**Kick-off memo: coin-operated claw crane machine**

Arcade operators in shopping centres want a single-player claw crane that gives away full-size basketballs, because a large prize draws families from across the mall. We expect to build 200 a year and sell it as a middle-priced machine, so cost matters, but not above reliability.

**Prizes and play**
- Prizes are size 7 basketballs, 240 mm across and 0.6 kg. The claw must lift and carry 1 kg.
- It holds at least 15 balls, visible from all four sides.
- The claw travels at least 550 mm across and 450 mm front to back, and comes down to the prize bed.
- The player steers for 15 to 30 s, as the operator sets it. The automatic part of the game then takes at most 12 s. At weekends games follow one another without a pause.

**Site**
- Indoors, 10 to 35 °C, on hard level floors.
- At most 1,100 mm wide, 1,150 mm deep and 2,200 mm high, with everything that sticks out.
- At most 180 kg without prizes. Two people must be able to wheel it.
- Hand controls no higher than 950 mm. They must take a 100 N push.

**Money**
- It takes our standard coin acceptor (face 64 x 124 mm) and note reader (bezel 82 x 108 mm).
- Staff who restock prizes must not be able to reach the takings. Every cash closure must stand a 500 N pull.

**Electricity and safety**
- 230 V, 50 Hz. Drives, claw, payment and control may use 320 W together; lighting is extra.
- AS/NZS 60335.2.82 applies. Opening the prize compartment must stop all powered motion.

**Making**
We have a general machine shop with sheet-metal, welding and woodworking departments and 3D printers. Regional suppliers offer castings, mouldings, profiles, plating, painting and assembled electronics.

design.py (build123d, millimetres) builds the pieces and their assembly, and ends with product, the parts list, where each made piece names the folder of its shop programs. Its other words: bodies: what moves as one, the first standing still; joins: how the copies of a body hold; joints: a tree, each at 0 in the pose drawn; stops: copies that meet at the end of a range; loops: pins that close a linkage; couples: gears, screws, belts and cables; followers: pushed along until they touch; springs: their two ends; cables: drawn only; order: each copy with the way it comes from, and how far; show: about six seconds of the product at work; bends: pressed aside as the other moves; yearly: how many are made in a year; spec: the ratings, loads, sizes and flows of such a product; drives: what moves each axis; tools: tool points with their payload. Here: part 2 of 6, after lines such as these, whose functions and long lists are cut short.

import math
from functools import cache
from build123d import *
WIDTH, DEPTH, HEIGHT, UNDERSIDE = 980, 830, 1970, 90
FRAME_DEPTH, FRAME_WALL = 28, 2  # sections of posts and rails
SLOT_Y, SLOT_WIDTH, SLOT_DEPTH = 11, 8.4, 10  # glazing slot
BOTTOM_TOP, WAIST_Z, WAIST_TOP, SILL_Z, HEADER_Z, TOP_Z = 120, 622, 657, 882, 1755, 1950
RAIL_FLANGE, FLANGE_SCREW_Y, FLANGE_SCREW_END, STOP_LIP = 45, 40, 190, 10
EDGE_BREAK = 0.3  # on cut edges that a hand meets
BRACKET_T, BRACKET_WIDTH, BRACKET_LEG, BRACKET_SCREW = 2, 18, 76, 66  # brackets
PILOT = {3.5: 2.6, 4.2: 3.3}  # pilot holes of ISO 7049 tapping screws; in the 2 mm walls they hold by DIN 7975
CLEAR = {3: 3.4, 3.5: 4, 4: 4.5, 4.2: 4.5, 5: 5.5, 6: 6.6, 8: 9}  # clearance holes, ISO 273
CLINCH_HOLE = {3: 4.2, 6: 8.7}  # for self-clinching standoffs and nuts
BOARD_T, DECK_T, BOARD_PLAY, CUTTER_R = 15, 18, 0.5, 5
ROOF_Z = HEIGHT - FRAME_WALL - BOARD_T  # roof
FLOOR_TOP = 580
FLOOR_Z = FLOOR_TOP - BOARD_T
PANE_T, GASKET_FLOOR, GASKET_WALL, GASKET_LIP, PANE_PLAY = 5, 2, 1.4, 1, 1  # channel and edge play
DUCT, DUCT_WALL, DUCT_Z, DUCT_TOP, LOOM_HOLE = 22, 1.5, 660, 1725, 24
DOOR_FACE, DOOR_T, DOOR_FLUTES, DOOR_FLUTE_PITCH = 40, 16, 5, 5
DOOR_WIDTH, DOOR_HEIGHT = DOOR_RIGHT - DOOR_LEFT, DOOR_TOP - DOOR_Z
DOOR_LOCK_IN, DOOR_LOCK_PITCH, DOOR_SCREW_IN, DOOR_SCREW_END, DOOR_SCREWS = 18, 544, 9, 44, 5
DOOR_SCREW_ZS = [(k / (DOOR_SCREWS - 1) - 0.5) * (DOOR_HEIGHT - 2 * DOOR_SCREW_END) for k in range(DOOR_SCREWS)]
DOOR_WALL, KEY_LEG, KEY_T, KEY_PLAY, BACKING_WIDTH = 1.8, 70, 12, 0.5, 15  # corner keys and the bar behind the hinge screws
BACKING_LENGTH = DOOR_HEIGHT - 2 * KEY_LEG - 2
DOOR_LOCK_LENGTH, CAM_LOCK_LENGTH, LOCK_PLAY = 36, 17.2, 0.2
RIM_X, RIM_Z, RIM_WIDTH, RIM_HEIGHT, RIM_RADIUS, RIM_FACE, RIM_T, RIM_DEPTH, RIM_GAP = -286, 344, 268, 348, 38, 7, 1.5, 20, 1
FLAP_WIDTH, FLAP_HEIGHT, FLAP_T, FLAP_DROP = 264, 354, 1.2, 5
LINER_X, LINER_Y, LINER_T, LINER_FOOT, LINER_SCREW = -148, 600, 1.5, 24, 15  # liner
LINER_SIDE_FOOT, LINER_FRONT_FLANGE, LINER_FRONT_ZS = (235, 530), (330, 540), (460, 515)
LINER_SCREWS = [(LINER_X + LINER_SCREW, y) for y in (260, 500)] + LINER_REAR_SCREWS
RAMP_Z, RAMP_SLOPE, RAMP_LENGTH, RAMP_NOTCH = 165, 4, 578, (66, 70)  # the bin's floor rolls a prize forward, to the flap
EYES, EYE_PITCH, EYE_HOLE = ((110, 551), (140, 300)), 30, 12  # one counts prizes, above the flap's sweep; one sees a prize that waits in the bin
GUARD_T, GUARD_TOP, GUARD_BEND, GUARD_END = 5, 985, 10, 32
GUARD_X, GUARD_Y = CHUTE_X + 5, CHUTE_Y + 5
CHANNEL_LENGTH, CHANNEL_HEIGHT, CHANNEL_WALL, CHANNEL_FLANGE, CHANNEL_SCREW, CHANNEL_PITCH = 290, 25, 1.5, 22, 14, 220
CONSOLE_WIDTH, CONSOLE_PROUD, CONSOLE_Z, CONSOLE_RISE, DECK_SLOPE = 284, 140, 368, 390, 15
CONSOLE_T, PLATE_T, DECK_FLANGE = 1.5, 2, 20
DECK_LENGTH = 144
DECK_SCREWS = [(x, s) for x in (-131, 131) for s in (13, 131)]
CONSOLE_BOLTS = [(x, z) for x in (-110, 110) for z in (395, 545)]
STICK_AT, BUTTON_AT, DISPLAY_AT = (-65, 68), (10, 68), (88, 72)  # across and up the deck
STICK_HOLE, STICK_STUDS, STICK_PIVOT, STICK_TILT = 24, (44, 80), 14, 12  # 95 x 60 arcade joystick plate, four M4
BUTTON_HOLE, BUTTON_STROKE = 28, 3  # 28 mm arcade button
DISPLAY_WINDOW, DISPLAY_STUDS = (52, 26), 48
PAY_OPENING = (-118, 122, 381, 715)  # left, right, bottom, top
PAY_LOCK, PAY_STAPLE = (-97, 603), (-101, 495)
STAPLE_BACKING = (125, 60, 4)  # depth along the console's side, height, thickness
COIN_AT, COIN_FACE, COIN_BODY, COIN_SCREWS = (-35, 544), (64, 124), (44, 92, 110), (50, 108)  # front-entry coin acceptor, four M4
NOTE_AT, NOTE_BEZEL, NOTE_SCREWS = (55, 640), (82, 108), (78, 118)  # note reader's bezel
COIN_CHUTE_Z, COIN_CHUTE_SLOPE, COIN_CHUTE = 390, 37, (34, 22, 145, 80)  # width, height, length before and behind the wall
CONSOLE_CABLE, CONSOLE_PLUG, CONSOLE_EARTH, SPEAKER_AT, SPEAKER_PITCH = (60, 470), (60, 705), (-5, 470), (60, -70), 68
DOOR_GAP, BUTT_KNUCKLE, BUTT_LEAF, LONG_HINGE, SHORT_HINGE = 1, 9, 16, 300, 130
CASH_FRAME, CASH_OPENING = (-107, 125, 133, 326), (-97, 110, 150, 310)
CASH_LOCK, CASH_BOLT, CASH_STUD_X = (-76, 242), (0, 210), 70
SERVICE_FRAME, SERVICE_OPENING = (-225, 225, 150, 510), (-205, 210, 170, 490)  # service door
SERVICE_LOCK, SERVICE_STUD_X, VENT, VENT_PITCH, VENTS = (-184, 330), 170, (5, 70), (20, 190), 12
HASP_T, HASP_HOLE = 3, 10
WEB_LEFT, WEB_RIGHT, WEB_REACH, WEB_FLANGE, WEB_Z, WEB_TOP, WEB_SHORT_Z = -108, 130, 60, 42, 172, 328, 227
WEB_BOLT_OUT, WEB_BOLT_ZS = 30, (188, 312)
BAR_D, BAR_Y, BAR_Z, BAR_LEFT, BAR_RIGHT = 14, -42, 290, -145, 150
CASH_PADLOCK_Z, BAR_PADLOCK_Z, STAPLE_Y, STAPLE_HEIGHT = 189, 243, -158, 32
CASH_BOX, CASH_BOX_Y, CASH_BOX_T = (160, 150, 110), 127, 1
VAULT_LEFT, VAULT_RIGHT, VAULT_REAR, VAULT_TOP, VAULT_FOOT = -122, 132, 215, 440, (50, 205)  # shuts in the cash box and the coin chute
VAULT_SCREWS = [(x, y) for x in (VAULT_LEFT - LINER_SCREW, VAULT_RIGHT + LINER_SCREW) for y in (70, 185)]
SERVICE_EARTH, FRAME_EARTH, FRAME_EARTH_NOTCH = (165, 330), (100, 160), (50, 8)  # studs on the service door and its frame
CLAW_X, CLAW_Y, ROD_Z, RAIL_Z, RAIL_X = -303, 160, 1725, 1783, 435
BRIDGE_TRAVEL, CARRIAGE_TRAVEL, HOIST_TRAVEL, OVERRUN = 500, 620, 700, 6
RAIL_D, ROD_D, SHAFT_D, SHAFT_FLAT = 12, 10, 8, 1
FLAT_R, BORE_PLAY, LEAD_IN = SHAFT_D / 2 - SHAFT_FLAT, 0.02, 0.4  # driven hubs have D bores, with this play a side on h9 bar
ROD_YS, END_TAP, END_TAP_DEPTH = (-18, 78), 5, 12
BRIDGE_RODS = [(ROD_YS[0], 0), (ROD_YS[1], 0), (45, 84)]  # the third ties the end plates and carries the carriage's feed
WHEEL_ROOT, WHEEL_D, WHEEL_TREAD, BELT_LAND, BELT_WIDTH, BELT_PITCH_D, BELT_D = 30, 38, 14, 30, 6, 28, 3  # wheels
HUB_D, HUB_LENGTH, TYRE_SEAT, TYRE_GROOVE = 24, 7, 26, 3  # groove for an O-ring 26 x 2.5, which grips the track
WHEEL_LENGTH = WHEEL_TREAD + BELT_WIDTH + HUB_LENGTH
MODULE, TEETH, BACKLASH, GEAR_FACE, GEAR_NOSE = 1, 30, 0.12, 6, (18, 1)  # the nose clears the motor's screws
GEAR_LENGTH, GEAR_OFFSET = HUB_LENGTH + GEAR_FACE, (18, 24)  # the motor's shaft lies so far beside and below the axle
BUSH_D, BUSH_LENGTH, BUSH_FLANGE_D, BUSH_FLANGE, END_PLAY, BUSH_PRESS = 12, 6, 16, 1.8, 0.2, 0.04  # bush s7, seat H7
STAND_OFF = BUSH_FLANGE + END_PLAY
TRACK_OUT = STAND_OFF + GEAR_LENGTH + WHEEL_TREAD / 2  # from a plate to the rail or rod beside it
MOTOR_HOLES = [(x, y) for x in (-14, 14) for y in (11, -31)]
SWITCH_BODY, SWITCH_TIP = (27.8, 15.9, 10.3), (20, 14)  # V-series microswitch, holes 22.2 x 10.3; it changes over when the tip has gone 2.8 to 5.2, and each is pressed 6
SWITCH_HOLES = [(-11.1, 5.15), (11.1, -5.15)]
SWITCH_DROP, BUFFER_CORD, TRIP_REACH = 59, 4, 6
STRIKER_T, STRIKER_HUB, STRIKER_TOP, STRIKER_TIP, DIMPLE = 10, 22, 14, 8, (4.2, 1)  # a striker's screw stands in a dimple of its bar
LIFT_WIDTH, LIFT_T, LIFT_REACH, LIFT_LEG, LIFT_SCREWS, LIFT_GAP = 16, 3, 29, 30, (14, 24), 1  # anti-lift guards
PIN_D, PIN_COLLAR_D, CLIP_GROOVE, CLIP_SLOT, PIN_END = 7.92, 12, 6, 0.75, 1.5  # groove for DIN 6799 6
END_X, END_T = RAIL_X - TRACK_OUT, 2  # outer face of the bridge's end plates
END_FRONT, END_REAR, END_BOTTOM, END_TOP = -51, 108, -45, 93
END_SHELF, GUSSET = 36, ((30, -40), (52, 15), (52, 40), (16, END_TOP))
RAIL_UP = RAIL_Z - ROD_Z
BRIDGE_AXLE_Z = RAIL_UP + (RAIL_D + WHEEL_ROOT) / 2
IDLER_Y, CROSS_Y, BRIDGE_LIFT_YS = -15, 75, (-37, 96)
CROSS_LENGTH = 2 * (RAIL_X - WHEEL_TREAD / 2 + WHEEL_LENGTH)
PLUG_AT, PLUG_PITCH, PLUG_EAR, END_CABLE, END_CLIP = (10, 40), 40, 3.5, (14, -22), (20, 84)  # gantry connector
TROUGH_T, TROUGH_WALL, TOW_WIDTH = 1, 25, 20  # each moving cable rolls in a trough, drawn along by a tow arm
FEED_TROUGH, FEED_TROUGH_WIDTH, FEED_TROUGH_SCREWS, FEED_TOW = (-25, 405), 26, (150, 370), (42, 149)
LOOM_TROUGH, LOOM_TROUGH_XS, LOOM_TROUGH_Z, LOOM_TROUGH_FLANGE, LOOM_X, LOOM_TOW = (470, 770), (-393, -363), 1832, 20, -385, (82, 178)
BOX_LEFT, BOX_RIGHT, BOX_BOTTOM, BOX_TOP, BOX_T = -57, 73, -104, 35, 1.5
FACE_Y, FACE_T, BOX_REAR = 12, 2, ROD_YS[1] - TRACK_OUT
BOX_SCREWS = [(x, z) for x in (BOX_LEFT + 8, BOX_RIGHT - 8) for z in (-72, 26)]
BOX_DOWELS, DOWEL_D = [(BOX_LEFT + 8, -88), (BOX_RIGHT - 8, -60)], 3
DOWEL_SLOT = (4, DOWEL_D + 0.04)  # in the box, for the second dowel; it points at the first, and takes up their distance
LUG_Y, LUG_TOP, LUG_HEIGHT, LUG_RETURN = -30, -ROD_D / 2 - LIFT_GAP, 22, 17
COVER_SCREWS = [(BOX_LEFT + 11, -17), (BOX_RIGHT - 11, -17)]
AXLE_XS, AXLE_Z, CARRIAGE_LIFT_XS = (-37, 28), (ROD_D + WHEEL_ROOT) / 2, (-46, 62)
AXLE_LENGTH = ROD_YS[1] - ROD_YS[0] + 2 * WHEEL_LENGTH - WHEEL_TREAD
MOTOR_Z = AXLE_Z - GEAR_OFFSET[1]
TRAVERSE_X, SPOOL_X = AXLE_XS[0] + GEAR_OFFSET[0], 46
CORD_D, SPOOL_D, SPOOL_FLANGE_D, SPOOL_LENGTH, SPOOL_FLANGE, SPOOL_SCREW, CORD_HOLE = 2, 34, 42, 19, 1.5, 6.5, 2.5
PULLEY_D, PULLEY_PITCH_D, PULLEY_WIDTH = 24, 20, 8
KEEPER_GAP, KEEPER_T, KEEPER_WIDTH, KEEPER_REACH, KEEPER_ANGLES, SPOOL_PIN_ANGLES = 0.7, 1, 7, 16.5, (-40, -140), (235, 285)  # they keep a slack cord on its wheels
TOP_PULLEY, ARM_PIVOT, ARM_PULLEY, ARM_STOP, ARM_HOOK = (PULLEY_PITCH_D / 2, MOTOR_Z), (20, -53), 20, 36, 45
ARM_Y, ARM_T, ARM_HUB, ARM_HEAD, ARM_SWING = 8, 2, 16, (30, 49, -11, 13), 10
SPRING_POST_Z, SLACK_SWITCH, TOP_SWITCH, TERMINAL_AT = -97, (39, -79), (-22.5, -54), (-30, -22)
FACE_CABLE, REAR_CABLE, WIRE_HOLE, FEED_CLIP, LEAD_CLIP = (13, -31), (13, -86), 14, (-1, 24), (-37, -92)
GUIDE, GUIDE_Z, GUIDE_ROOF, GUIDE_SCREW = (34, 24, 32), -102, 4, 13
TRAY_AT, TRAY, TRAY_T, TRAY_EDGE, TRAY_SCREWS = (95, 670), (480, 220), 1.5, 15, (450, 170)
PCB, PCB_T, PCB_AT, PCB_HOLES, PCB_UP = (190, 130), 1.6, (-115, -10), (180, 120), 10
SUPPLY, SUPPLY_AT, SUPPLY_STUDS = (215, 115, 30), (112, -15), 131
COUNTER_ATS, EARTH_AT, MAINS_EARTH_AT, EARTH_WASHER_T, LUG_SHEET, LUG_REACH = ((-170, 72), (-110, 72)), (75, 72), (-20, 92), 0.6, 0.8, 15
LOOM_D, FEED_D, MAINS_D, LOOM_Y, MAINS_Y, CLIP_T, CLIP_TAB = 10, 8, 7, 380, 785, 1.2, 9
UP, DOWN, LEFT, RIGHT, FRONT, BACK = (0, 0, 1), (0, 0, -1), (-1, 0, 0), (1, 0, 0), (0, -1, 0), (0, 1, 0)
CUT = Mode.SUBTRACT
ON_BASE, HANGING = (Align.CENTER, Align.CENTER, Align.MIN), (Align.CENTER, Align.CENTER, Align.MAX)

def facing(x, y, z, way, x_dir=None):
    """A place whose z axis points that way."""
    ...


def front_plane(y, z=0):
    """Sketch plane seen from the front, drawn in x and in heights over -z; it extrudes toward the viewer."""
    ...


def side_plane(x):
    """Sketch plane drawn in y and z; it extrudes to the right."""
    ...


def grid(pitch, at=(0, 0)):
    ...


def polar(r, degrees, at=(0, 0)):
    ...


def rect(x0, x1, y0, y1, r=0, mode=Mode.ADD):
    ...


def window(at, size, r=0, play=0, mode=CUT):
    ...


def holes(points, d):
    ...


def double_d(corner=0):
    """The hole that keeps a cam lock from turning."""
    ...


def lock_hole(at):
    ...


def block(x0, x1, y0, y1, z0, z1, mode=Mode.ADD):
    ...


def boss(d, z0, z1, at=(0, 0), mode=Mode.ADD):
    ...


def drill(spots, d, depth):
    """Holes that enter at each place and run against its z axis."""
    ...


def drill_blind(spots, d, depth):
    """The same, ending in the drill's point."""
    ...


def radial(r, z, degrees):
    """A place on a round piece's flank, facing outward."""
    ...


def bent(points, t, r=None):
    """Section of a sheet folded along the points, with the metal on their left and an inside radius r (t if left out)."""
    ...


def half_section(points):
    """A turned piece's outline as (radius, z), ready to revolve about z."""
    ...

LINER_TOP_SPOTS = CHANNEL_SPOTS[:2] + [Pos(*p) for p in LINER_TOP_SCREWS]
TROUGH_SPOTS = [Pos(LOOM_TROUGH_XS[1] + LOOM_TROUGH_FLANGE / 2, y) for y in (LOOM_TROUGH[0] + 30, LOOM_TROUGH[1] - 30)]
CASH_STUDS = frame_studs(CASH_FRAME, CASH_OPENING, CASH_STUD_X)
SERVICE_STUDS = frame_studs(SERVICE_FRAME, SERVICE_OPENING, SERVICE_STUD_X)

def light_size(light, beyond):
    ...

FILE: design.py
@cache
def make_pane(light):
    with BuildPart() as part:
        Box(*light_size(light, SLOT_DEPTH - GASKET_FLOOR), PANE_T)
    return part.part


@cache
def make_gasket(light):
    """A length of U channel, led round the pane's edge. It slides in the slot with play; only its soft lips and the rib on its back, drawn as they lie, touch the slot."""
    width, height = light_size(light, SLOT_DEPTH)
    with BuildPart() as part:
        Box(width, height, PANE_T + 2 * GASKET_WALL)
        Box(width + 2 * PANE_PLAY, height, GASKET_LIP)  # the rib centres the pane between its posts
        Box(*light_size(light, PANE_PLAY + GASKET_LIP), SLOT_WIDTH)
        Box(*light_size(light, PANE_PLAY), SLOT_WIDTH, mode=CUT)
        add(make_pane(light), mode=CUT)
    return part.part


def make_long_header_pane():
    return make_pane("long header")


def make_short_header_pane():
    return make_pane("short header")


def door_section():
    """Drawn in depth, and inward from the door's edge."""
    w = DOOR_WALL
    with BuildSketch() as section:
        rect(0, DOOR_T, 0, DOOR_FACE)
        rect(w, DOOR_T - w, w, DOOR_FACE - SLOT_DEPTH - w, mode=CUT)
        rect((DOOR_T - SLOT_WIDTH) / 2, (DOOR_T + SLOT_WIDTH) / 2, DOOR_FACE - SLOT_DEPTH, DOOR_FACE, mode=CUT)
        holes([(-0.3, DOOR_FACE / 2 + (k - (DOOR_FLUTES - 1) / 2) * DOOR_FLUTE_PITCH) for k in range(DOOR_FLUTES)], 1.4)
    return section.sketch


STILE_SPOTS = [facing(x, 0, DOOR_SCREW_IN, FRONT) for x in DOOR_SCREW_ZS]


def door_bar(length, spots=(), d=0):
    with BuildPart() as part:
        with BuildSketch(Plane.YZ):
            add(door_section())
        extrude(amount=length / 2, both=True)
        for k in (-1, 1):  # mitres
            split(bisect_by=Plane((k * length / 2, 0, 0), z_dir=(-k, 0, -1)))
        if spots:
            drill(spots, d, DOOR_T)
    return part.part


@cache
def make_door_rail():
    return door_bar(DOOR_WIDTH)


@cache
def make_lock_stile():
    outline = double_d(3)
    with BuildPart() as part:
        add(door_bar(DOOR_HEIGHT))
        with BuildSketch(Plane.XZ):
            with GridLocations(DOOR_LOCK_PITCH, 0, 2, 1):
                add(Pos(0, DOOR_LOCK_IN) * Rot(0, 0, 90) * outline)
        extrude(amount=-DOOR_T, mode=CUT)
    return part.part


@cache
def make_hinge_stile():
    return door_bar(DOOR_HEIGHT, STILE_SPOTS, CLEAR[3])


BACKING_SPOTS = [facing(x, 0, DOOR_SCREW_IN - DOOR_WALL, FRONT) for x in DOOR_SCREW_ZS[1:-1]]


@cache
def make_hinge_backing():  # fills the hinge stile where its screws clamp it
    with BuildPart() as part:
        block(-BACKING_LENGTH / 2, BACKING_LENGTH / 2, 0, KEY_T, 0, BACKING_WIDTH)
        drill(BACKING_SPOTS, CLEAR[4], KEY_T)
    return part.part


@cache
def make_corner_key():
    near, far = DOOR_WALL, DOOR_FACE - SLOT_DEPTH - DOOR_WALL - KEY_PLAY
    with BuildPart() as part:
        with BuildSketch() as outline:
            Polygon((near, near), (KEY_LEG, near), (KEY_LEG, far), (far, far), (far, KEY_LEG), (near, KEY_LEG), align=None)
            chamfer(outline.vertices().filter_by(lambda v: max(v.X, v.Y) > KEY_LEG - 1), 2)
            holes([(DOOR_SCREW_IN, DOOR_SCREW_END), (DOOR_SCREW_END, DOOR_SCREW_IN)], CLEAR[4])
        extrude(amount=KEY_T / 2, both=True)
    return part.part


# ---------------------------------------------------------------- Prize chute

def rim_section():
    """Drawn outward from the clear opening, and back from the rim's face."""
    return [(0, 0), (RIM_FACE, 0), (RIM_FACE, RIM_T), (RIM_T, RIM_T), (RIM_T, RIM_DEPTH), (0, RIM_DEPTH)]


@cache
def make_flap_rim():
    with BuildPart() as part:
        for out, depth in ((RIM_FACE, RIM_T), (RIM_T, RIM_DEPTH)):
            with BuildSketch():
                window((0, 0), (RIM_WIDTH, RIM_HEIGHT), RIM_RADIUS - RIM_FACE + out, out - RIM_FACE, Mode.ADD)
                window((0, 0), (RIM_WIDTH, RIM_HEIGHT), RIM_RADIUS - RIM_FACE, -RIM_FACE)
                rect(-RIM_GAP / 2, RIM_GAP / 2, 0, RIM_HEIGHT, mode=CUT)
            extrude(amount=-depth)
    return part.part


@cache
def make_prize_flap():
    with BuildPart() as part:
        with BuildSketch() as outline:
            rect(-FLAP_WIDTH / 2, FLAP_WIDTH / 2, -FLAP_HEIGHT, 0)
            fillet(outline.vertices().group_by(Axis.Y)[0], RIM_RADIUS - 2)
            fillet(outline.vertices().group_by(Axis.Y)[-1], 3)
        extrude(amount=-FLAP_T)
    return part.part


@cache
def make_chute_liner():  # screwed to the deck, the prize floor and the front panel
    t, near, far, high = LINER_T, BOARD_T - LINER_Y, -WIDTH / 2 + BOARD_T + BOARD_PLAY - LINER_X, FLOOR_Z - BOTTOM_TOP
    foot, head, clear = bent([(0, 3 * t), (0, 0), (LINER_FOOT, 0)], t), bent([(LINER_FOOT, high), (0, high), (0, high - 3 * t)], t), 4 * t
    with BuildPart() as part:
        with BuildSketch(Plane.XY.offset(3 * t)):
            add(bent([(far, 0), (0, 0), (0, near + 3 * t)], t))
        extrude(amount=high - 6 * t)
        with BuildSketch(front_plane(LINER_SIDE_FOOT[1] - LINER_Y)):
            add(foot)
        extrude(amount=LINER_SIDE_FOOT[1] - LINER_SIDE_FOOT[0])
        with BuildSketch(front_plane(-clear)):
            add(head)
        extrude(amount=LINER_Y - clear - RAIL_FLANGE)
        with BuildSketch(side_plane(-clear)):
            add([foot, head])
        extrude(amount=far + clear + RAIL_FLANGE)
        with BuildSketch(Plane.XY.offset(LINER_FRONT_FLANGE[0] - BOTTOM_TOP)):
            add(bent([(0, near + 3 * t), (0, near), (LINER_FOOT, near)], t))
        extrude(amount=LINER_FRONT_FLANGE[1] - LINER_FRONT_FLANGE[0])
        drill([Pos(x - LINER_X, y - LINER_Y, t) for x, y in LINER_SCREWS], CLEAR[4.2], t)
        drill([Pos(-LINER_X, -LINER_Y, high) * spot for spot in LINER_TOP_SPOTS], PILOT[4.2], t)
        drill([facing(LINER_SCREW, near, z - BOTTOM_TOP, FRONT) for z in LINER_FRONT_ZS], CLEAR[4.2], t)
        for k, d in ((-1, CLEAR[3]), (0, EYE_HOLE), (1, CLEAR[3])):
            drill([facing(0, y + k * EYE_PITCH / 2 - LINER_Y, z - BOTTOM_TOP, LEFT) for y, z in EYES], d, t)
    return part.part


@cache
def make_chute_ramp():  # drawn from its front right corner; its tapered sides stand on the deck
    left, deep = -WIDTH / 2 + BOARD_T + 2 * BOARD_PLAY - LINER_X, RAMP_Z - BOTTOM_TOP
    with BuildPart() as part:
        with BuildSketch(front_plane(RAMP_LENGTH)):
            add(bent([(0, -3 * deep), (0, 0), (left, 0), (left, -3 * deep)], LINER_T))
        extrude(amount=RAMP_LENGTH)
        split(bisect_by=Plane(Rot(-RAMP_SLOPE, 0, 0) * Pos(0, 0, -deep)))
        block(left, left + RAMP_NOTCH[0], 0, RAMP_NOTCH[1], -3 * deep, 0, CUT)  # clears the post's foot
    return part.part


@cache
def make_chute_guard():
    half = GUARD_T / 2
    with BuildPart() as part:
        extrude(bent([(half, GUARD_END - GUARD_Y), (half, half), (GUARD_END - WIDTH / 2 - GUARD_X, half)], GUARD_T, GUARD_BEND), GUARD_TOP - FLOOR_TOP - CHANNEL_WALL)
    return part.part


def channel_section():
    half = GUARD_T / 2 + 0.2
    with BuildSketch() as section:
        rect(-half - CHANNEL_WALL, half + CHANNEL_WALL, 0, CHANNEL_HEIGHT)
        rect(0, CHANNEL_FLANGE, 0, CHANNEL_WALL)
        rect(-half, half, CHANNEL_WALL, CHANNEL_HEIGHT, mode=CUT)
    return section.sketch


@cache
def make_guard_channel():
    with BuildPart() as part:
        with BuildSketch(Plane.YZ):
            add(channel_section())
        extrude(amount=CHANNEL_LENGTH / 2, both=True)
        drill([Pos(k * CHANNEL_PITCH / 2, CHANNEL_SCREW, CHANNEL_WALL) for k in (-1, 1)], CLEAR[4.2], CHANNEL_WALL)
    return part.part


# ---------------------------------------------------------------- Console, drawn from the middle of its lower rear edge

DECK_PLANE = Plane((0, -CONSOLE_PROUD, CONSOLE_RISE), RIGHT, (0, *polar(1, 90 + DECK_SLOPE)))  # underside of the control deck
CHUTE_PLACE = Pos(COIN_AT[0], 0, COIN_CHUTE_Z) * Rot(-COIN_CHUTE_SLOPE, 0, 0)


def deck_height(y):
    return CONSOLE_RISE + (y + CONSOLE_PROUD) * math.tan(math.radians(DECK_SLOPE))


@cache
def console_sheet():
    """The shell as it is cut and bent."""
    t, half, bend_end = CONSOLE_T, CONSOLE_WIDTH / 2, 2 * CONSOLE_T - CONSOLE_PROUD
    drop = 3 * t / math.cos(math.radians(DECK_SLOPE))
    with BuildPart() as part:
        extrude(bent([(-half, 0), (-half, -CONSOLE_PROUD), (half, -CONSOLE_PROUD), (half, 0)], t), deck_height(0))
        with BuildSketch(Plane.YZ):  # slope of the sides
            Polygon((-CONSOLE_PROUD, CONSOLE_RISE), (bend_end + 1, CONSOLE_RISE), (bend_end + 1, deck_height(bend_end + 1) - drop), (0, deck_height(0) - drop),
                    (0, deck_height(0)), (-CONSOLE_PROUD, deck_height(0)), align=None)
        extrude(amount=half, both=True, mode=CUT)
        with BuildSketch(Plane(DECK_PLANE.from_local_coords((0, 7, 0)), RIGHT, -DECK_PLANE.y_dir)):  # flanges under the deck
            add(bent([(half, -4 * t), (half, 0), (half - DECK_FLANGE, 0)], t))
            add(bent([(DECK_FLANGE - half, 0), (-half, 0), (-half, -4 * t)], t))
        extrude(amount=14 - DECK_LENGTH)
        drill([DECK_PLANE.location * Pos(*p) for p in DECK_SCREWS], CLINCH_HOLE[3], t)
        with BuildSketch(front_plane(t - CONSOLE_PROUD, CONSOLE_Z)):
            rect(*PAY_OPENING, 1)
        extrude(amount=t, mode=CUT)
    return part.part


@cache
def make_console_shell():
    """Too large for the tumbler and the vise: its open edges are broken by hand when it is polished."""
    with BuildPart() as part:
        add(console_sheet())
        opening = part.faces().sort_by(Axis.Y)[0].inner_wires()[0].edges()
        outside = [edge for edge in part.edges() if abs(edge.center().X) > (CONSOLE_WIDTH - CONSOLE_T) / 2 or edge.center().Y < CONSOLE_T / 2 - CONSOLE_PROUD]
        foot, rear = ShapeList(outside).group_by(Axis.Z)[0], ShapeList(outside).group_by(Axis.Y)[-1]
        chamfer([*opening, *foot, *rear], EDGE_BREAK)
    return part.part


@cache
def console_back_sheet():
    """The back and the console's floor, as they are cut and bent."""
    t, half = CONSOLE_T, CONSOLE_WIDTH / 2 - CONSOLE_T
    with BuildPart() as part:
        with BuildSketch(Plane.YZ):
            add(bent([(t - CONSOLE_PROUD, 0), (0, 0), (0, deck_height(-t) - 1)], t))
        extrude(amount=half, both=True)
        fillet(part.edges().filter_by(Axis.Z).group_by(Axis.Y)[0], t)
        with BuildSketch(front_plane(0, CONSOLE_Z)):
            rect(COIN_AT[0] - COIN_CHUTE[0] / 2, COIN_AT[0] + COIN_CHUTE[0] / 2, COIN_CHUTE_Z, COIN_CHUTE_Z + 36)
            for points, d in (([CONSOLE_CABLE], LOOM_HOLE), (CONSOLE_BOLTS, CLINCH_HOLE[6]), ([CONSOLE_EARTH], 4), ([(CONSOLE_PLUG[0] + k * PLUG_PITCH / 2, CONSOLE_PLUG[1]) for k in (-1, 1)], 3)):
                with Locations(*points):
                    Circle(d / 2)
        extrude(amount=t, mode=CUT)
        with BuildSketch():
            with Locations(SPEAKER_AT):
                with GridLocations(8, 8, 5, 5):
                    Circle(2)
                with GridLocations(SPEAKER_PITCH, 0, 2, 1):
                    Circle(CLEAR[4] / 2)
        extrude(amount=t, mode=CUT)
    return part.part


@cache
def make_console_back():  # the speaker's holes are deburred by hand, from below
    with BuildPart() as part:
        add(console_back_sheet())
        underside = part.faces().sort_by(Axis.Z)[0]
        chamfer([edge for hole in underside.inner_wires() for edge in hole.edges() if edge.radius < CLEAR[4] / 2], EDGE_BREAK)
    return part.part


DISPLAY_SPOTS = [(DISPLAY_AT[0], DISPLAY_AT[1] + k * DISPLAY_STUDS / 2) for k in (-1, 1)]


@cache
def make_control_deck():
    with BuildPart() as part:
        with BuildSketch():
            rect(-CONSOLE_WIDTH / 2, CONSOLE_WIDTH / 2, 0, DECK_LENGTH, 3)
            holes(DECK_SCREWS, CLEAR[3])
            holes([STICK_AT], STICK_HOLE)
            holes([BUTTON_AT], BUTTON_HOLE + 0.3)
            holes(grid(STICK_STUDS, STICK_AT) + DISPLAY_SPOTS, 4)  # flush clinch studs
            window(DISPLAY_AT, DISPLAY_WINDOW, 1, 0.2)
        extrude(amount=PLATE_T)
    return part.part


def leaf_of(opening):
    """The door in an opening; the hinge's knuckle fills the rest on the right."""
    return opening[0] + DOOR_GAP, opening[1] - BUTT_KNUCKLE - 2 * DOOR_GAP, opening[2] + DOOR_GAP, opening[3] - DOOR_GAP


def door_plane(opening):
    """Doors and their frames are drawn in cabinet sizes, about the middle of the opening's height."""
    return Plane((0, -(opening[2] + opening[3]) / 2, 0))


@cache
def make_payment_door():
    with BuildPart() as part:
        with BuildSketch(door_plane(PAY_OPENING)):
            rect(*leaf_of(PAY_OPENING), 2)
            lock_hole(PAY_LOCK)
            window(PAY_STAPLE, (10, STAPLE_HEIGHT + 4), 2)
            window(COIN_AT, COIN_BODY, 1, 0.5)
            window(NOTE_AT, NOTE_BEZEL, 1, 0.4)
            holes(grid(COIN_SCREWS, COIN_AT), CLEAR[4])
            holes(grid(NOTE_SCREWS, NOTE_AT), CLEAR[3])
        extrude(amount=PLATE_T)
    return part.part


@cache
def make_lock_keep():  # welded behind the console's front
    with BuildPart() as part:
        extrude(bent([(-18, 0), (0, 0), (0, CAM_LOCK_LENGTH - PLATE_T - END_PLAY)], PLATE_T), 25, both=True)
    return part.part


def hasp(foot, reach, height, hole_at, hand=1):
    """An angle: its foot lies on y = 0 toward hand * x, and its tongue stands out toward -y with the padlock's hole."""
    line = [(foot, 0), (0, 0), (0, -reach)] if hand > 0 else [(0, -reach), (0, 0), (-foot, 0)]
    with BuildPart() as part:
        extrude(bent(line, HASP_T), height / 2, both=True)
        fillet(part.edges().filter_by(Axis.X).group_by(Axis.Y)[0], 4)
        drill([facing(HASP_T, -hole_at, 0, RIGHT)], HASP_HOLE, 2 * HASP_T)
    return part.part


STAPLE_BACK = CONSOLE_T + HASP_T - CONSOLE_PROUD


@cache
def make_payment_staple():
    return hasp(38, STAPLE_BACK - STAPLE_Y + 13, STAPLE_HEIGHT, STAPLE_BACK - STAPLE_Y, -1)


@cache
def make_staple_backing():  # carries the staple's pull to the console's side
    depth, height, t = STAPLE_BACKING
    with BuildPart() as part:
        extrude(bent([(0, depth), (0, 0), (PAY_OPENING[0] + CONSOLE_WIDTH / 2 - CONSOLE_T, 0)], t), height / 2, both=True)
    return part.part


@cache
def make_coin_chute():
    width, height, before, after = COIN_CHUTE
    with BuildPart() as part:
        with BuildSketch(front_plane(after)):
            add(bent([(-width / 2, height), (-width / 2, 0), (width / 2, 0), (width / 2, height)], CASH_BOX_T))
        extrude(amount=before + after)
    return part.part


# ---------------------------------------------------------------- Cash door and service door

def door_frame(frame, opening, studs):
    with BuildPart() as part:
        with BuildSketch(door_plane(opening)):
            rect(*frame, 6)
            rect(*opening, 12, CUT)
            holes(studs, 4)
        extrude(amount=PLATE_T)
    return part.part


@cache
def make_cash_frame():
    return door_frame(CASH_FRAME, CASH_OPENING, CASH_STUDS)


@cache
def make_service_frame():
    return door_frame(SERVICE_FRAME, SERVICE_OPENING, [*SERVICE_STUDS, FRAME_EARTH])


@cache
def make_cash_door():
    with BuildPart() as part:
        with BuildSketch(door_plane(CASH_OPENING)):
            rect(*leaf_of(CASH_OPENING), 11)
            lock_hole(CASH_LOCK)
            holes([CASH_BOLT], CLEAR[4])
        extrude(amount=PLATE_T)
    return part.part


@cache
def make_service_door():
    with BuildPart() as part:
        with BuildSketch(door_plane(SERVICE_OPENING)):
            rect(*leaf_of(SERVICE_OPENING), 11)
            lock_hole(SERVICE_LOCK)
            holes([SERVICE_EARTH], 4)
            with Locations((0, SERVICE_LOCK[1])):
                with GridLocations(*VENT_PITCH, VENTS, 2):
                    SlotOverall(VENT[1], VENT[0], rotation=90, mode=CUT)
        extrude(amount=PLATE_T)
    return part.part


@cache
def make_cash_hasp():
    return hasp(54, WEB_REACH - PLATE_T - 3, 34, -BAR_Y - PLATE_T)


def bar_bracket(hand, bottom, padlock_z):
    """Bolted to the front panel; its web takes the locking bar and a padlock. Drawn from the web's inner face, at the bar's height."""
    line = [(WEB_FLANGE, 0), (0, 0), (0, -WEB_REACH)] if hand > 0 else [(0, -WEB_REACH), (0, 0), (-WEB_FLANGE, 0)]
    with BuildPart() as part:
        with BuildSketch(Plane.XY.offset(WEB_Z - BAR_Z)):
            add(bent(line, HASP_T))
        extrude(amount=WEB_TOP - WEB_Z)
        if bottom > WEB_Z:
            block(-3 * HASP_T, 3 * HASP_T, -WEB_REACH, 0, WEB_Z - BAR_Z, bottom - BAR_Z, CUT)
        fillet(part.edges().filter_by(Axis.X).group_by(Axis.Y)[0], 4)
        drill([facing(HASP_T, BAR_Y, 0, RIGHT)], BAR_D + 0.6, 2 * HASP_T)
        drill([facing(HASP_T, BAR_Y, padlock_z - BAR_Z, RIGHT)], HASP_HOLE, 2 * HASP_T)
        drill([facing(hand * WEB_BOLT_OUT, 0, z - BAR_Z, BACK) for z in WEB_BOLT_ZS], CLEAR[6], HASP_T)
    return part.part


@cache
def make_left_bar_bracket():
    return bar_bracket(-1, WEB_Z, CASH_PADLOCK_Z)


@cache
def make_right_bar_bracket():
    return bar_bracket(1, WEB_SHORT_Z, BAR_PADLOCK_Z)


@cache
def make_locking_bar():
    with BuildPart() as part:
        Cylinder(BAR_D / 2, BAR_RIGHT - BAR_LEFT, align=ON_BASE)
    return part.part


@cache
def make_bar_lug():
    with BuildPart() as part:
        with BuildSketch():
            SlotCenterPoint((0, (BAR_PADLOCK_Z - BAR_Z) / 2), (0, 0), 28)
            holes([(0, 0)], BAR_D + 0.2)
            holes([(0, BAR_PADLOCK_Z - BAR_Z)], HASP_HOLE)
        extrude(amount=HASP_T)
    return part.part


@cache
def make_cash_box():
    (width, depth, height), t = CASH_BOX, CASH_BOX_T
    with BuildPart() as part:
        for plane, across, along in ((Plane.XZ, width, depth), (Plane.YZ, depth, width)):
            with BuildSketch(plane):
                add(bent([(-across / 2, height), (-across / 2, 0), (across / 2, 0), (across / 2, height)], t))
            extrude(amount=along / 2 - 2.5 * t, both=True)
    return part.part


@cache
def make_vault_wall():  # open only toward the cash door
    t, (first, last) = LINER_T, VAULT_FOOT
    with BuildPart() as part:
        with BuildSketch(Plane.XY.offset(3 * t)):
            add(bent([(VAULT_LEFT, BOARD_T), (VAULT_LEFT, VAULT_REAR), (VAULT_RIGHT, VAULT_REAR), (VAULT_RIGHT, BOARD_T)], t))
        extrude(amount=VAULT_TOP - BOTTOM_TOP - 3 * t)
        with BuildSketch(front_plane(last)):
            add(bent([(VAULT_LEFT - LINER_FOOT, 0), (VAULT_LEFT, 0), (VAULT_LEFT, 3 * t)], t))
            add(bent([(VAULT_RIGHT, 3 * t), (VAULT_RIGHT, 0), (VAULT_RIGHT + LINER_FOOT, 0)], t))
        extrude(amount=last - first)
        drill([Pos(*p, t) for p in VAULT_SCREWS], CLEAR[4.2], t)
    return part.part


@cache
def make_vault_lid():
    with BuildPart() as part:
        with BuildSketch():
            rect(VAULT_LEFT - LINER_T, VAULT_RIGHT + LINER_T, BOARD_T, VAULT_REAR + LINER_T, 2 * LINER_T)
        extrude(amount=LINER_T)
    return part.part


PCB_SCREWS = [(i * PCB_HOLES[0] / 2, j * PCB_HOLES[1] / 2) for i in (-1, 0, 1) for j in (-1, 1)]
PCB_SPOTS = [(PCB_AT[0] + x, PCB_AT[1] + y) for x, y in PCB_SCREWS]
TRAY_STUDS = [(SUPPLY_AT[0], SUPPLY_AT[1] + k * SUPPLY_STUDS / 2) for k in (-1, 1)] + list(COUNTER_ATS)


@cache
def make_electronics_tray():
    length, depth = TRAY
    with BuildPart() as part:
        with BuildSketch(Plane.YZ):
            add(bent([(-depth / 2, TRAY_EDGE), (-depth / 2, 0), (depth / 2, 0), (depth / 2, TRAY_EDGE)], TRAY_T))
        extrude(amount=length / 2, both=True)
        for points, d in ((grid(TRAY_SCREWS), CLEAR[4.2]), (PCB_SPOTS, CLINCH_HOLE[3]), ([*TRAY_STUDS, EARTH_AT, MAINS_EARTH_AT], 4)):
            drill([Pos(*p, TRAY_T) for p in points], d, TRAY_T)
    return part.part


@cache
def make_control_board():
    with BuildPart() as part:
        with BuildSketch():
            Rectangle(*PCB)
            holes(PCB_SCREWS, 3.2)
        extrude(amount=PCB_T)
    return part.part


# ---------------------------------------------------------------- Gantry: rods, wheels and gears

RAIL_Y = FRAME_DEPTH + BRACKET_T
ROD_LENGTH, RAIL_LENGTH = 2 * (END_X - END_T), DEPTH - 2 * RAIL_Y


BUFFER_OUT, STRIKER_OUT = LIFT_WIDTH / 2 + OVERRUN + BUFFER_CORD / 2, (BUFFER_CORD + STRIKER_T) / 2
RAIL_BUFFER_YS = (BRIDGE_LIFT_YS[0] - BUFFER_OUT, BRIDGE_LIFT_YS[1] + BRIDGE_TRAVEL + BUFFER_OUT)
ROD_BUFFER_XS = (CARRIAGE_LIFT_XS[0] - BUFFER_OUT, CARRIAGE_LIFT_XS[1] + CARRIAGE_TRAVEL + BUFFER_OUT)
RAIL_DIMPLES = [radial(RAIL_D / 2, CLAW_Y + y + k * STRIKER_OUT - DEPTH / 2, 270) for k, y in zip((-1, 1), RAIL_BUFFER_YS)]
ROD_DIMPLES = [radial(ROD_D / 2, CLAW_X + x + k * STRIKER_OUT, 90) for k, x in zip((-1, 1), ROD_BUFFER_XS)]
TIE_ROD_TAPS = [radial(ROD_D / 2, x, 90) for x in FEED_TROUGH_SCREWS]


def tapped_rod(d, length, spots, size):
    """Tapped at both ends; at the spots it has holes of that diameter and depth."""
    with BuildPart() as part:
        Cylinder(d / 2, length)
        drill([Pos(0, 0, length / 2), facing(0, 0, -length / 2, DOWN)], END_TAP, END_TAP_DEPTH)
        drill_blind(spots, *size)
    return part.part


@cache
def make_gantry_rail():
    return tapped_rod(RAIL_D, RAIL_LENGTH, RAIL_DIMPLES, DIMPLE)


@cache
def make_bridge_rod():
    return tapped_rod(ROD_D, ROD_LENGTH, ROD_DIMPLES, DIMPLE)


@cache
def make_tie_rod():
    return tapped_rod(ROD_D, ROD_LENGTH, TIE_ROD_TAPS, (3, ROD_D))


GEAR_FLAT, WHEEL_FLAT = WHEEL_LENGTH + GEAR_LENGTH + END_PLAY, WHEEL_LENGTH + 1  # lengths of the flats at a shaft's geared and plain end


def flatted_shaft(length):
    """Along x, geared end on the right, with flats on top for the hubs."""
    with BuildPart() as part:
        Cylinder(SHAFT_D / 2, length, rotation=(0, 90, 0))
        chamfer(part.edges().filter_by(GeomType.CIRCLE), LEAD_IN)
        for x0, x1 in ((length / 2 - GEAR_FLAT, length / 2), (-length / 2, WHEEL_FLAT - length / 2)):
            block(x0, x1, -SHAFT_D, SHAFT_D, FLAT_R, SHAFT_D, CUT)
    return part.part


@cache
def make_cross_shaft():
    return flatted_shaft(CROSS_LENGTH)


@cache
def make_carriage_axle():
    return flatted_shaft(AXLE_LENGTH)


def d_section():
    with BuildSketch() as section:
        Circle(SHAFT_D / 2 + BORE_PLAY)
        rect(FLAT_R + BORE_PLAY, SHAFT_D, -SHAFT_D, SHAFT_D, mode=CUT)
    return section.sketch


def hub_bore(length, driven=True):
    """A D bore if the hub carries torque, else a round one; the shaft enters by the lead-in at z = 0."""
    with BuildPart() as bore:
        if driven:
            extrude(d_section(), length)
        else:
            boss(SHAFT_D, 0, length)
        revolve(half_section([(0, 0), (SHAFT_D / 2 + LEAD_IN, 0), (0, SHAFT_D / 2 + LEAD_IN)]), Axis.Z)
    return bore.part


def wheel_profile(flanged):
    """Its outside, from the inner face to the hub's end."""
    belt_end = WHEEL_TREAD + BELT_WIDTH
    tread = [(WHEEL_D / 2, 0), (WHEEL_D / 2, WHEEL_TREAD), (BELT_LAND / 2, WHEEL_TREAD)] if flanged else [(WHEEL_ROOT / 2, 0)]
    return [*tread, (BELT_LAND / 2, belt_end), (HUB_D / 2, belt_end), (HUB_D / 2, WHEEL_LENGTH - 0.5), (HUB_D / 2 - 0.5, WHEEL_LENGTH)]


def tread_radius(track_d):
    return track_d / 2 + 0.1


def wheel(track_d=0, driven=True):
    """Grooved for its track, or without one a plain roller."""
    with BuildPart() as part:
        with BuildSketch(Plane.XZ):
            Polygon((0, 0), *wheel_profile(track_d), (0, WHEEL_LENGTH), align=None)
            if track_d:
                holes([(WHEEL_ROOT / 2 + tread_radius(track_d), WHEEL_TREAD / 2)], 2 * tread_radius(track_d))
            rect(TYRE_SEAT / 2, WHEEL_D / 2, (WHEEL_TREAD - TYRE_GROOVE) / 2, (WHEEL_TREAD + TYRE_GROOVE) / 2, mode=CUT)
            with Locations((BELT_PITCH_D / 2 + BELT_D, WHEEL_TREAD + BELT_WIDTH / 2)):
                SlotCenterToCenter(2 * BELT_D, BELT_D, mode=CUT)
        revolve(axis=Axis.Z)
        add(hub_bore(WHEEL_LENGTH, driven), mode=CUT)
        if driven:
            drill([radial(HUB_D / 2, WHEEL_LENGTH - HUB_LENGTH / 2, 0)], 4, HUB_D / 2)
    return part.part


# The left wheels guide the bridge. The right ones are plain, so the rails' gauge may be 2 off.
@cache
def make_bridge_wheel():
    return wheel(RAIL_D)


@cache
def make_bridge_idler():
    return wheel(RAIL_D, driven=False)


@cache
def make_plain_wheel():
    return wheel()


@cache
def make_plain_idler():
    return wheel(driven=False)


@cache
def make_carriage_wheel():
    return wheel(ROD_D)


def gear_outline():
    """Involute teeth of 20 degrees, the first on the x axis."""
    pitch = MODULE * TEETH / 2
    base, root, tip = pitch * math.cos(math.radians(20)), pitch - 1.25 * MODULE, pitch + MODULE
    involute = lambda r: math.degrees(math.tan(math.acos(base / r)) - math.acos(base / r))
    half = lambda r: math.degrees((math.pi * MODULE / 2 - BACKLASH) / (2 * pitch)) + involute(pitch) - involute(max(r, base))
    with BuildSketch() as outline:
        with BuildLine():
            for middle in (360 * k / TEETH for k in range(TEETH)):
                for way in (-1, 1):
                    Line(*(polar(r, middle + way * half(r)) for r in (root, base)))
                    ThreePointArc(*(polar(r, middle + way * half(r)) for r in (base, pitch, tip)))
                Line(polar(tip, middle - half(tip)), polar(tip, middle + half(tip)))
                Line(polar(root, middle + half(root)), polar(root, middle + 360 / TEETH - half(root)))
        make_face()
    return outline.sketch


GEAR_SCREW = HUB_LENGTH - 2.5  # an M3 keeps the gear in its place along the shaft


@cache
def make_drive_gear():
    with BuildPart() as part:
        boss(GEAR_NOSE[0], 0, HUB_LENGTH)
        boss(HUB_D, GEAR_NOSE[1], HUB_LENGTH)
        with BuildSketch(Plane.XY.offset(HUB_LENGTH)):
            add(gear_outline())
        extrude(amount=GEAR_FACE)
        add(hub_bore(GEAR_LENGTH), mode=CUT)
        drill([radial(HUB_D / 2, GEAR_SCREW, 0)], 3, HUB_D / 2)
    return part.part


PINS = {"stub": (STAND_OFF + GEAR_LENGTH, WHEEL_LENGTH), "top": (FACE_Y - KEEPER_T - PULLEY_WIDTH / 2, PULLEY_WIDTH),
        "pivot": (FACE_Y - ARM_Y, ARM_T), "arm": (ARM_Y - ARM_T - KEEPER_T - PULLEY_WIDTH / 2, PULLEY_WIDTH)}  # collar, and the width of what turns on it
PIN_TAP, PIN_TAP_DEPTH = 4, 12


def clip_seat(kind):
    return sum(PINS[kind]) + END_PLAY


def pin_length(kind):
    return clip_seat(kind) + CLIP_SLOT + PIN_END


def pin_is_blind(kind):
    return pin_length(kind) > PIN_TAP_DEPTH + PIN_TAP

def shoulder_pin(kind):
    collar, seat, end, r = PINS[kind][0], clip_seat(kind), pin_length(kind), PIN_D / 2
    with BuildPart() as part:
        revolve(half_section([(0, 0), (PIN_COLLAR_D / 2, 0), (PIN_COLLAR_D / 2, collar), (r, collar), (r, seat), (CLIP_GROOVE / 2, seat), (CLIP_GROOVE / 2, seat + CLIP_SLOT),
                              (r, seat + CLIP_SLOT), (r, end - 0.4), (r - 0.4, end), (0, end)]), Axis.Z)
        drill([facing(0, 0, 0, DOWN)], PIN_TAP, PIN_TAP_DEPTH if pin_is_blind(kind) else end)
    return part.part


@cache
def make_stub_axle():
    return shoulder_pin("stub")


@cache
def make_top_pulley_pin():
    return shoulder_pin("top")


@cache
def make_arm_pivot_pin():
    return shoulder_pin("pivot")


@cache
def make_arm_pulley_pin():
    return shoulder_pin("arm")


@cache
def make_lift_guard():  # reaches under a rail or rod, and meets its buffer
    with BuildPart() as part:
        with BuildSketch(Plane.XZ):
            add(bent([(LIFT_REACH, 0), (0, 0), (0, -LIFT_LEG)], LIFT_T))
        extrude(amount=LIFT_WIDTH / 2, both=True)
        drill([facing(LIFT_T, 0, -z, RIGHT) for z in LIFT_SCREWS], CLEAR[3], LIFT_T)
    return part.part


STRIKER_REACH = (SWITCH_BODY[2] / 2 - TRACK_OUT, SWITCH_TIP[0] - 1.5 - SWITCH_DROP)


def striker(track_d):
    """Set on a rail or rod; the trip screw in its finger meets the limit switch's lever."""
    with BuildPart() as part:
        with BuildSketch() as outline:
            Circle(STRIKER_HUB / 2)
            SlotCenterPoint((STRIKER_REACH[0] / 2, STRIKER_REACH[1] / 2), (0, 0), STRIKER_TIP)
            fillet(outline.vertices().filter_by(lambda v: v.Y < -1 and abs(math.hypot(v.X, v.Y) - STRIKER_HUB / 2) < 0.01), 4)
            SlotCenterPoint((0, (STRIKER_TOP - STRIKER_HUB / 2) / 2), (0, 0), STRIKER_HUB)
            Circle(track_d / 2 + 0.05, mode=CUT)
            holes([STRIKER_REACH], 3)
        extrude(amount=STRIKER_T / 2, both=True)
        drill([radial(STRIKER_TOP, 0, 90)], 4, STRIKER_TOP)
    return part.part


@cache
def make_rail_striker():
    return striker(RAIL_D)


@cache
def make_rod_striker():
    return striker(ROD_D)


# ---------------------------------------------------------------- Bridge and carriage

def switch_place(centre, along, lever):
    """A microswitch about its middle, with its lever's tip toward `along`, on the side `lever`."""
    return Plane(centre, along, Vector(along).cross(Vector(lever))).location


def switch_screws(place, out):
    """Where the two screws bear, on the face that looks `out`."""
    return [facing(*((place * Pos(*p)).position + Vector(out) * SWITCH_BODY[2] / 2), out) for p in SWITCH_HOLES]


SWITCH_HALF = SWITCH_BODY[2] / 2
LEVER_OUT = LIFT_WIDTH / 2 + BUFFER_CORD + OVERRUN - TRIP_REACH - SWITCH_TIP[1]  # so that a lever is met before its buffer
BRIDGE_SWITCHES = [switch_place((-END_X - SWITCH_HALF, y + k * LEVER_OUT, RAIL_UP - SWITCH_DROP), UP, (0, k, 0)) for k, y in zip((-1, 1), BRIDGE_LIFT_YS)]
CARRIAGE_SWITCHES = [switch_place((x + k * LEVER_OUT, BOX_REAR + SWITCH_HALF, -SWITCH_DROP), UP, (k, 0, 0)) for k, x in zip((-1, 1), CARRIAGE_LIFT_XS)]
SLACK_PLACE = switch_place((SLACK_SWITCH[0], FACE_Y - SWITCH_HALF, SLACK_SWITCH[1]), RIGHT, UP)
TOP_PLACE = switch_place((TOP_SWITCH[0], FACE_Y - 6 - SWITCH_HALF, TOP_SWITCH[1]), UP, RIGHT)
BRIDGE_MOTOR_Y, BRIDGE_MOTOR_Z = CROSS_Y - GEAR_OFFSET[0], BRIDGE_AXLE_Z - GEAR_OFFSET[1]
BRIDGE_LIFT_Z, CARRIAGE_LIFT_Z = RAIL_UP - RAIL_D / 2 - LIFT_GAP, -ROD_D / 2 - LIFT_GAP
END_GUARD_NUTS = [(y, BRIDGE_LIFT_Z - z) for y in BRIDGE_LIFT_YS for z in LIFT_SCREWS]  # the sheets are too thin to tap: they have self-clinching nuts
END_SWITCH_NUTS = [(s.position.Y, s.position.Z) for place in BRIDGE_SWITCHES for s in switch_screws(place, LEFT)]
END_CABLE_NUTS = [(PLUG_AT[0], PLUG_AT[1] + k * PLUG_PITCH / 2) for k in (-1, 1)] + [END_CLIP]
LOOM_TOW_NUT = (LOOM_X + END_X - LOOM_D / 2 - CLIP_TAB, *LOOM_TOW)
FEED_TOW_NUT = (FEED_TOW[0], BRIDGE_RODS[2][0] - FEED_D / 2 - CLIP_TAB, FEED_TOW[1])
LOOM_TROUGH_NUT = (LOOM_X + LOOM_D / 2 + CLIP_TAB, LOOM_TROUGH[0] + 20)


def drill_end_plate(x, more=()):
    """Holes through an end plate whose right face is at x; both ends share those for rods, cross shaft, stub axle and guards."""
    shared = [(CLEAR[END_TAP], BRIDGE_RODS), (BUSH_D, [(CROSS_Y, BRIDGE_AXLE_Z)]), (CLEAR[PIN_TAP], [(IDLER_Y, BRIDGE_AXLE_Z)]), (CLINCH_HOLE[3], END_GUARD_NUTS)]
    for d, points in [*shared, *more]:
        drill([facing(x, y, z, RIGHT) for y, z in points], d, END_T)


@cache
def make_idle_end_plate():
    with BuildPart() as part:
        with BuildSketch(Plane.YZ):
            rect(END_FRONT, END_REAR, -14, END_TOP, 6)
        extrude(amount=-END_T)
        drill_end_plate(0)
    return part.part


@cache
def make_motor_end_plate():
    t, reach, low = END_T, max(x for x, _ in GUSSET), GUSSET[0][1]
    with BuildPart() as part:
        with BuildSketch(Plane.XY.offset(low)):
            add(bent([(reach, END_REAR), (0, END_REAR), (0, END_FRONT), (reach, END_FRONT)], t))
        extrude(amount=END_TOP - low)
        with BuildSketch(Plane.XZ):  # outline of the gussets
            Polygon((0, low), *GUSSET, (0, END_TOP), align=None)
        extrude(amount=END_REAR, both=True, mode=Mode.INTERSECT)
        with BuildSketch(front_plane(END_REAR - 3 * t)):  # shelf under the motor
            add(bent([(0, low), (0, END_BOTTOM), (END_SHELF, END_BOTTOM)], t))
        extrude(amount=END_REAR - END_FRONT - 6 * t)
        with BuildSketch(front_plane(LOOM_TOW[0])):  # the loom's tow arm
            add(bent([(LOOM_X + END_X + LOOM_D / 2, LOOM_TOW[1]), (0, LOOM_TOW[1]), (0, END_TOP)], t))
        extrude(amount=TOW_WIDTH / 2, both=True)
        drill([Pos(*LOOM_TOW_NUT)], CLINCH_HOLE[3], t)
        drill_end_plate(t, [(SHAFT_D + 2, [(BRIDGE_MOTOR_Y, BRIDGE_MOTOR_Z)]), (WIRE_HOLE, [END_CABLE]), (CLEAR[4], [(BRIDGE_MOTOR_Y + y, BRIDGE_MOTOR_Z + z) for y, z in MOTOR_HOLES]),
                            (CLINCH_HOLE[3], END_SWITCH_NUTS + END_CABLE_NUTS)])
    return part.part


@cache
def make_feed_trough():  # lies on the tie rod
    (first, last), half = FEED_TROUGH, FEED_TROUGH_WIDTH / 2
    with BuildPart() as part:
        with BuildSketch(side_plane(first)):
            add(bent([(-half, TROUGH_WALL), (-half, 0), (half, 0), (half, TROUGH_WALL)], TROUGH_T))
        extrude(amount=last - first)
        drill([Pos(x, 0, TROUGH_T) for x in FEED_TROUGH_SCREWS], CLEAR[3], TROUGH_T)
    return part.part


@cache
def make_loom_trough():  # hangs from the roof
    (first, last), (outer, inner), t, high = LOOM_TROUGH, LOOM_TROUGH_XS, TROUGH_T, ROOF_Z - LOOM_TROUGH_Z
    with BuildPart() as part:
        with BuildSketch(front_plane(last)):
            add(bent([(outer, TROUGH_WALL), (outer, 0), (inner, 0), (inner, high - t), (inner + LOOM_TROUGH_FLANGE, high - t)], t))
        extrude(amount=last - first)
        drill([Pos(0, 0, high) * spot for spot in TROUGH_SPOTS], CLEAR[4.2], t)
        drill([Pos(*LOOM_TROUGH_NUT, t)], CLINCH_HOLE[3], t)
    return part.part


def motor_screws(x):
    return [(x + dx, MOTOR_Z + dz) for dx, dz in MOTOR_HOLES]


def drill_plate(y, t, pattern):
    """Holes through an upright plate whose front is at y; pattern: (diameter, points in x and z)."""
    for d, points in pattern:
        drill([facing(x, y, z, FRONT) for x, z in points], d, t)


def switch_spots(*places):
    return [(s.position.X, s.position.Z) for place in places for s in switch_screws(place, FRONT)]


GUIDE_SPOTS = [(k * GUIDE_SCREW, GUIDE_Z + GUIDE[2] / 2) for k in (-1, 1)]
ARM_STOP_AT, SPRING_POST_AT = (ARM_PIVOT[0] + ARM_STOP, ARM_PIVOT[1]), (ARM_PIVOT[0] + ARM_HOOK, SPRING_POST_Z)
SPOOL_PINS = [polar((SPOOL_FLANGE_D + CLINCH_HOLE[3]) / 2 + KEEPER_GAP, a, (SPOOL_X, MOTOR_Z)) for a in SPOOL_PIN_ANGLES]
FACE_NUTS = switch_spots(SLACK_PLACE) + GUIDE_SPOTS + [TERMINAL_AT, FEED_CLIP, LEAD_CLIP]
REAR_NUTS = switch_spots(*CARRIAGE_SWITCHES) + [(x, CARRIAGE_LIFT_Z - z) for x in CARRIAGE_LIFT_XS for z in LIFT_SCREWS]


@cache
def make_carriage_face():
    """Carries the cord gear. Its two lugs pass under the front rod and hold the cover."""
    t, back = FACE_T, FACE_Y + FACE_T
    with BuildPart() as part:
        with BuildSketch(front_plane(back)):
            rect(BOX_LEFT, BOX_RIGHT, BOX_BOTTOM, BOX_TOP, 2)
            for x in (BOX_LEFT, BOX_RIGHT):  # bend reliefs
                rect(x - 3 * t, x + 3 * t, LUG_TOP - LUG_HEIGHT - t, LUG_TOP + t, mode=CUT)
        extrude(amount=t)
        with BuildSketch(Plane.XY.offset(LUG_TOP)):
            add(bent([(BOX_RIGHT - LUG_RETURN, LUG_Y), (BOX_RIGHT, LUG_Y), (BOX_RIGHT, back), (BOX_LEFT, back), (BOX_LEFT, LUG_Y), (BOX_LEFT + LUG_RETURN, LUG_Y)], t))
        extrude(amount=-LUG_HEIGHT)
        with BuildSketch(side_plane(FEED_TOW[0])):  # the feed's tow arm
            add(bent([(BRIDGE_RODS[2][0] + FEED_D / 2, FEED_TOW[1]), (FACE_Y, FEED_TOW[1]), (FACE_Y, BOX_TOP)], t))
        extrude(amount=TOW_WIDTH / 2, both=True)
        drill([Pos(*FEED_TOW_NUT)], CLINCH_HOLE[3], t)
        drill_plate(LUG_Y, t, [(CLINCH_HOLE[3], COVER_SCREWS)])
        drill_plate(FACE_Y, t, [(BUSH_D, [(x, AXLE_Z) for x in AXLE_XS]), (SHAFT_D + 2, [(SPOOL_X, MOTOR_Z)]), (WIRE_HOLE, [FACE_CABLE]),
                                (CLEAR[4], motor_screws(SPOOL_X) + [TOP_PULLEY, ARM_PIVOT]), (CLEAR[3], BOX_SCREWS), (DOWEL_D, BOX_DOWELS),
                                (CLINCH_HOLE[3], switch_spots(TOP_PLACE) + [ARM_STOP_AT, SPRING_POST_AT] + SPOOL_PINS + FACE_NUTS)])
    return part.part


def dowel_slot():
    """Drawn in x and z."""
    (x0, z0), (x1, z1) = BOX_DOWELS
    with BuildSketch() as slot:
        with Locations((x1, z1)):
            SlotOverall(*DOWEL_SLOT, rotation=math.degrees(math.atan2(z1 - z0, x1 - x0)))
    return slot.sketch
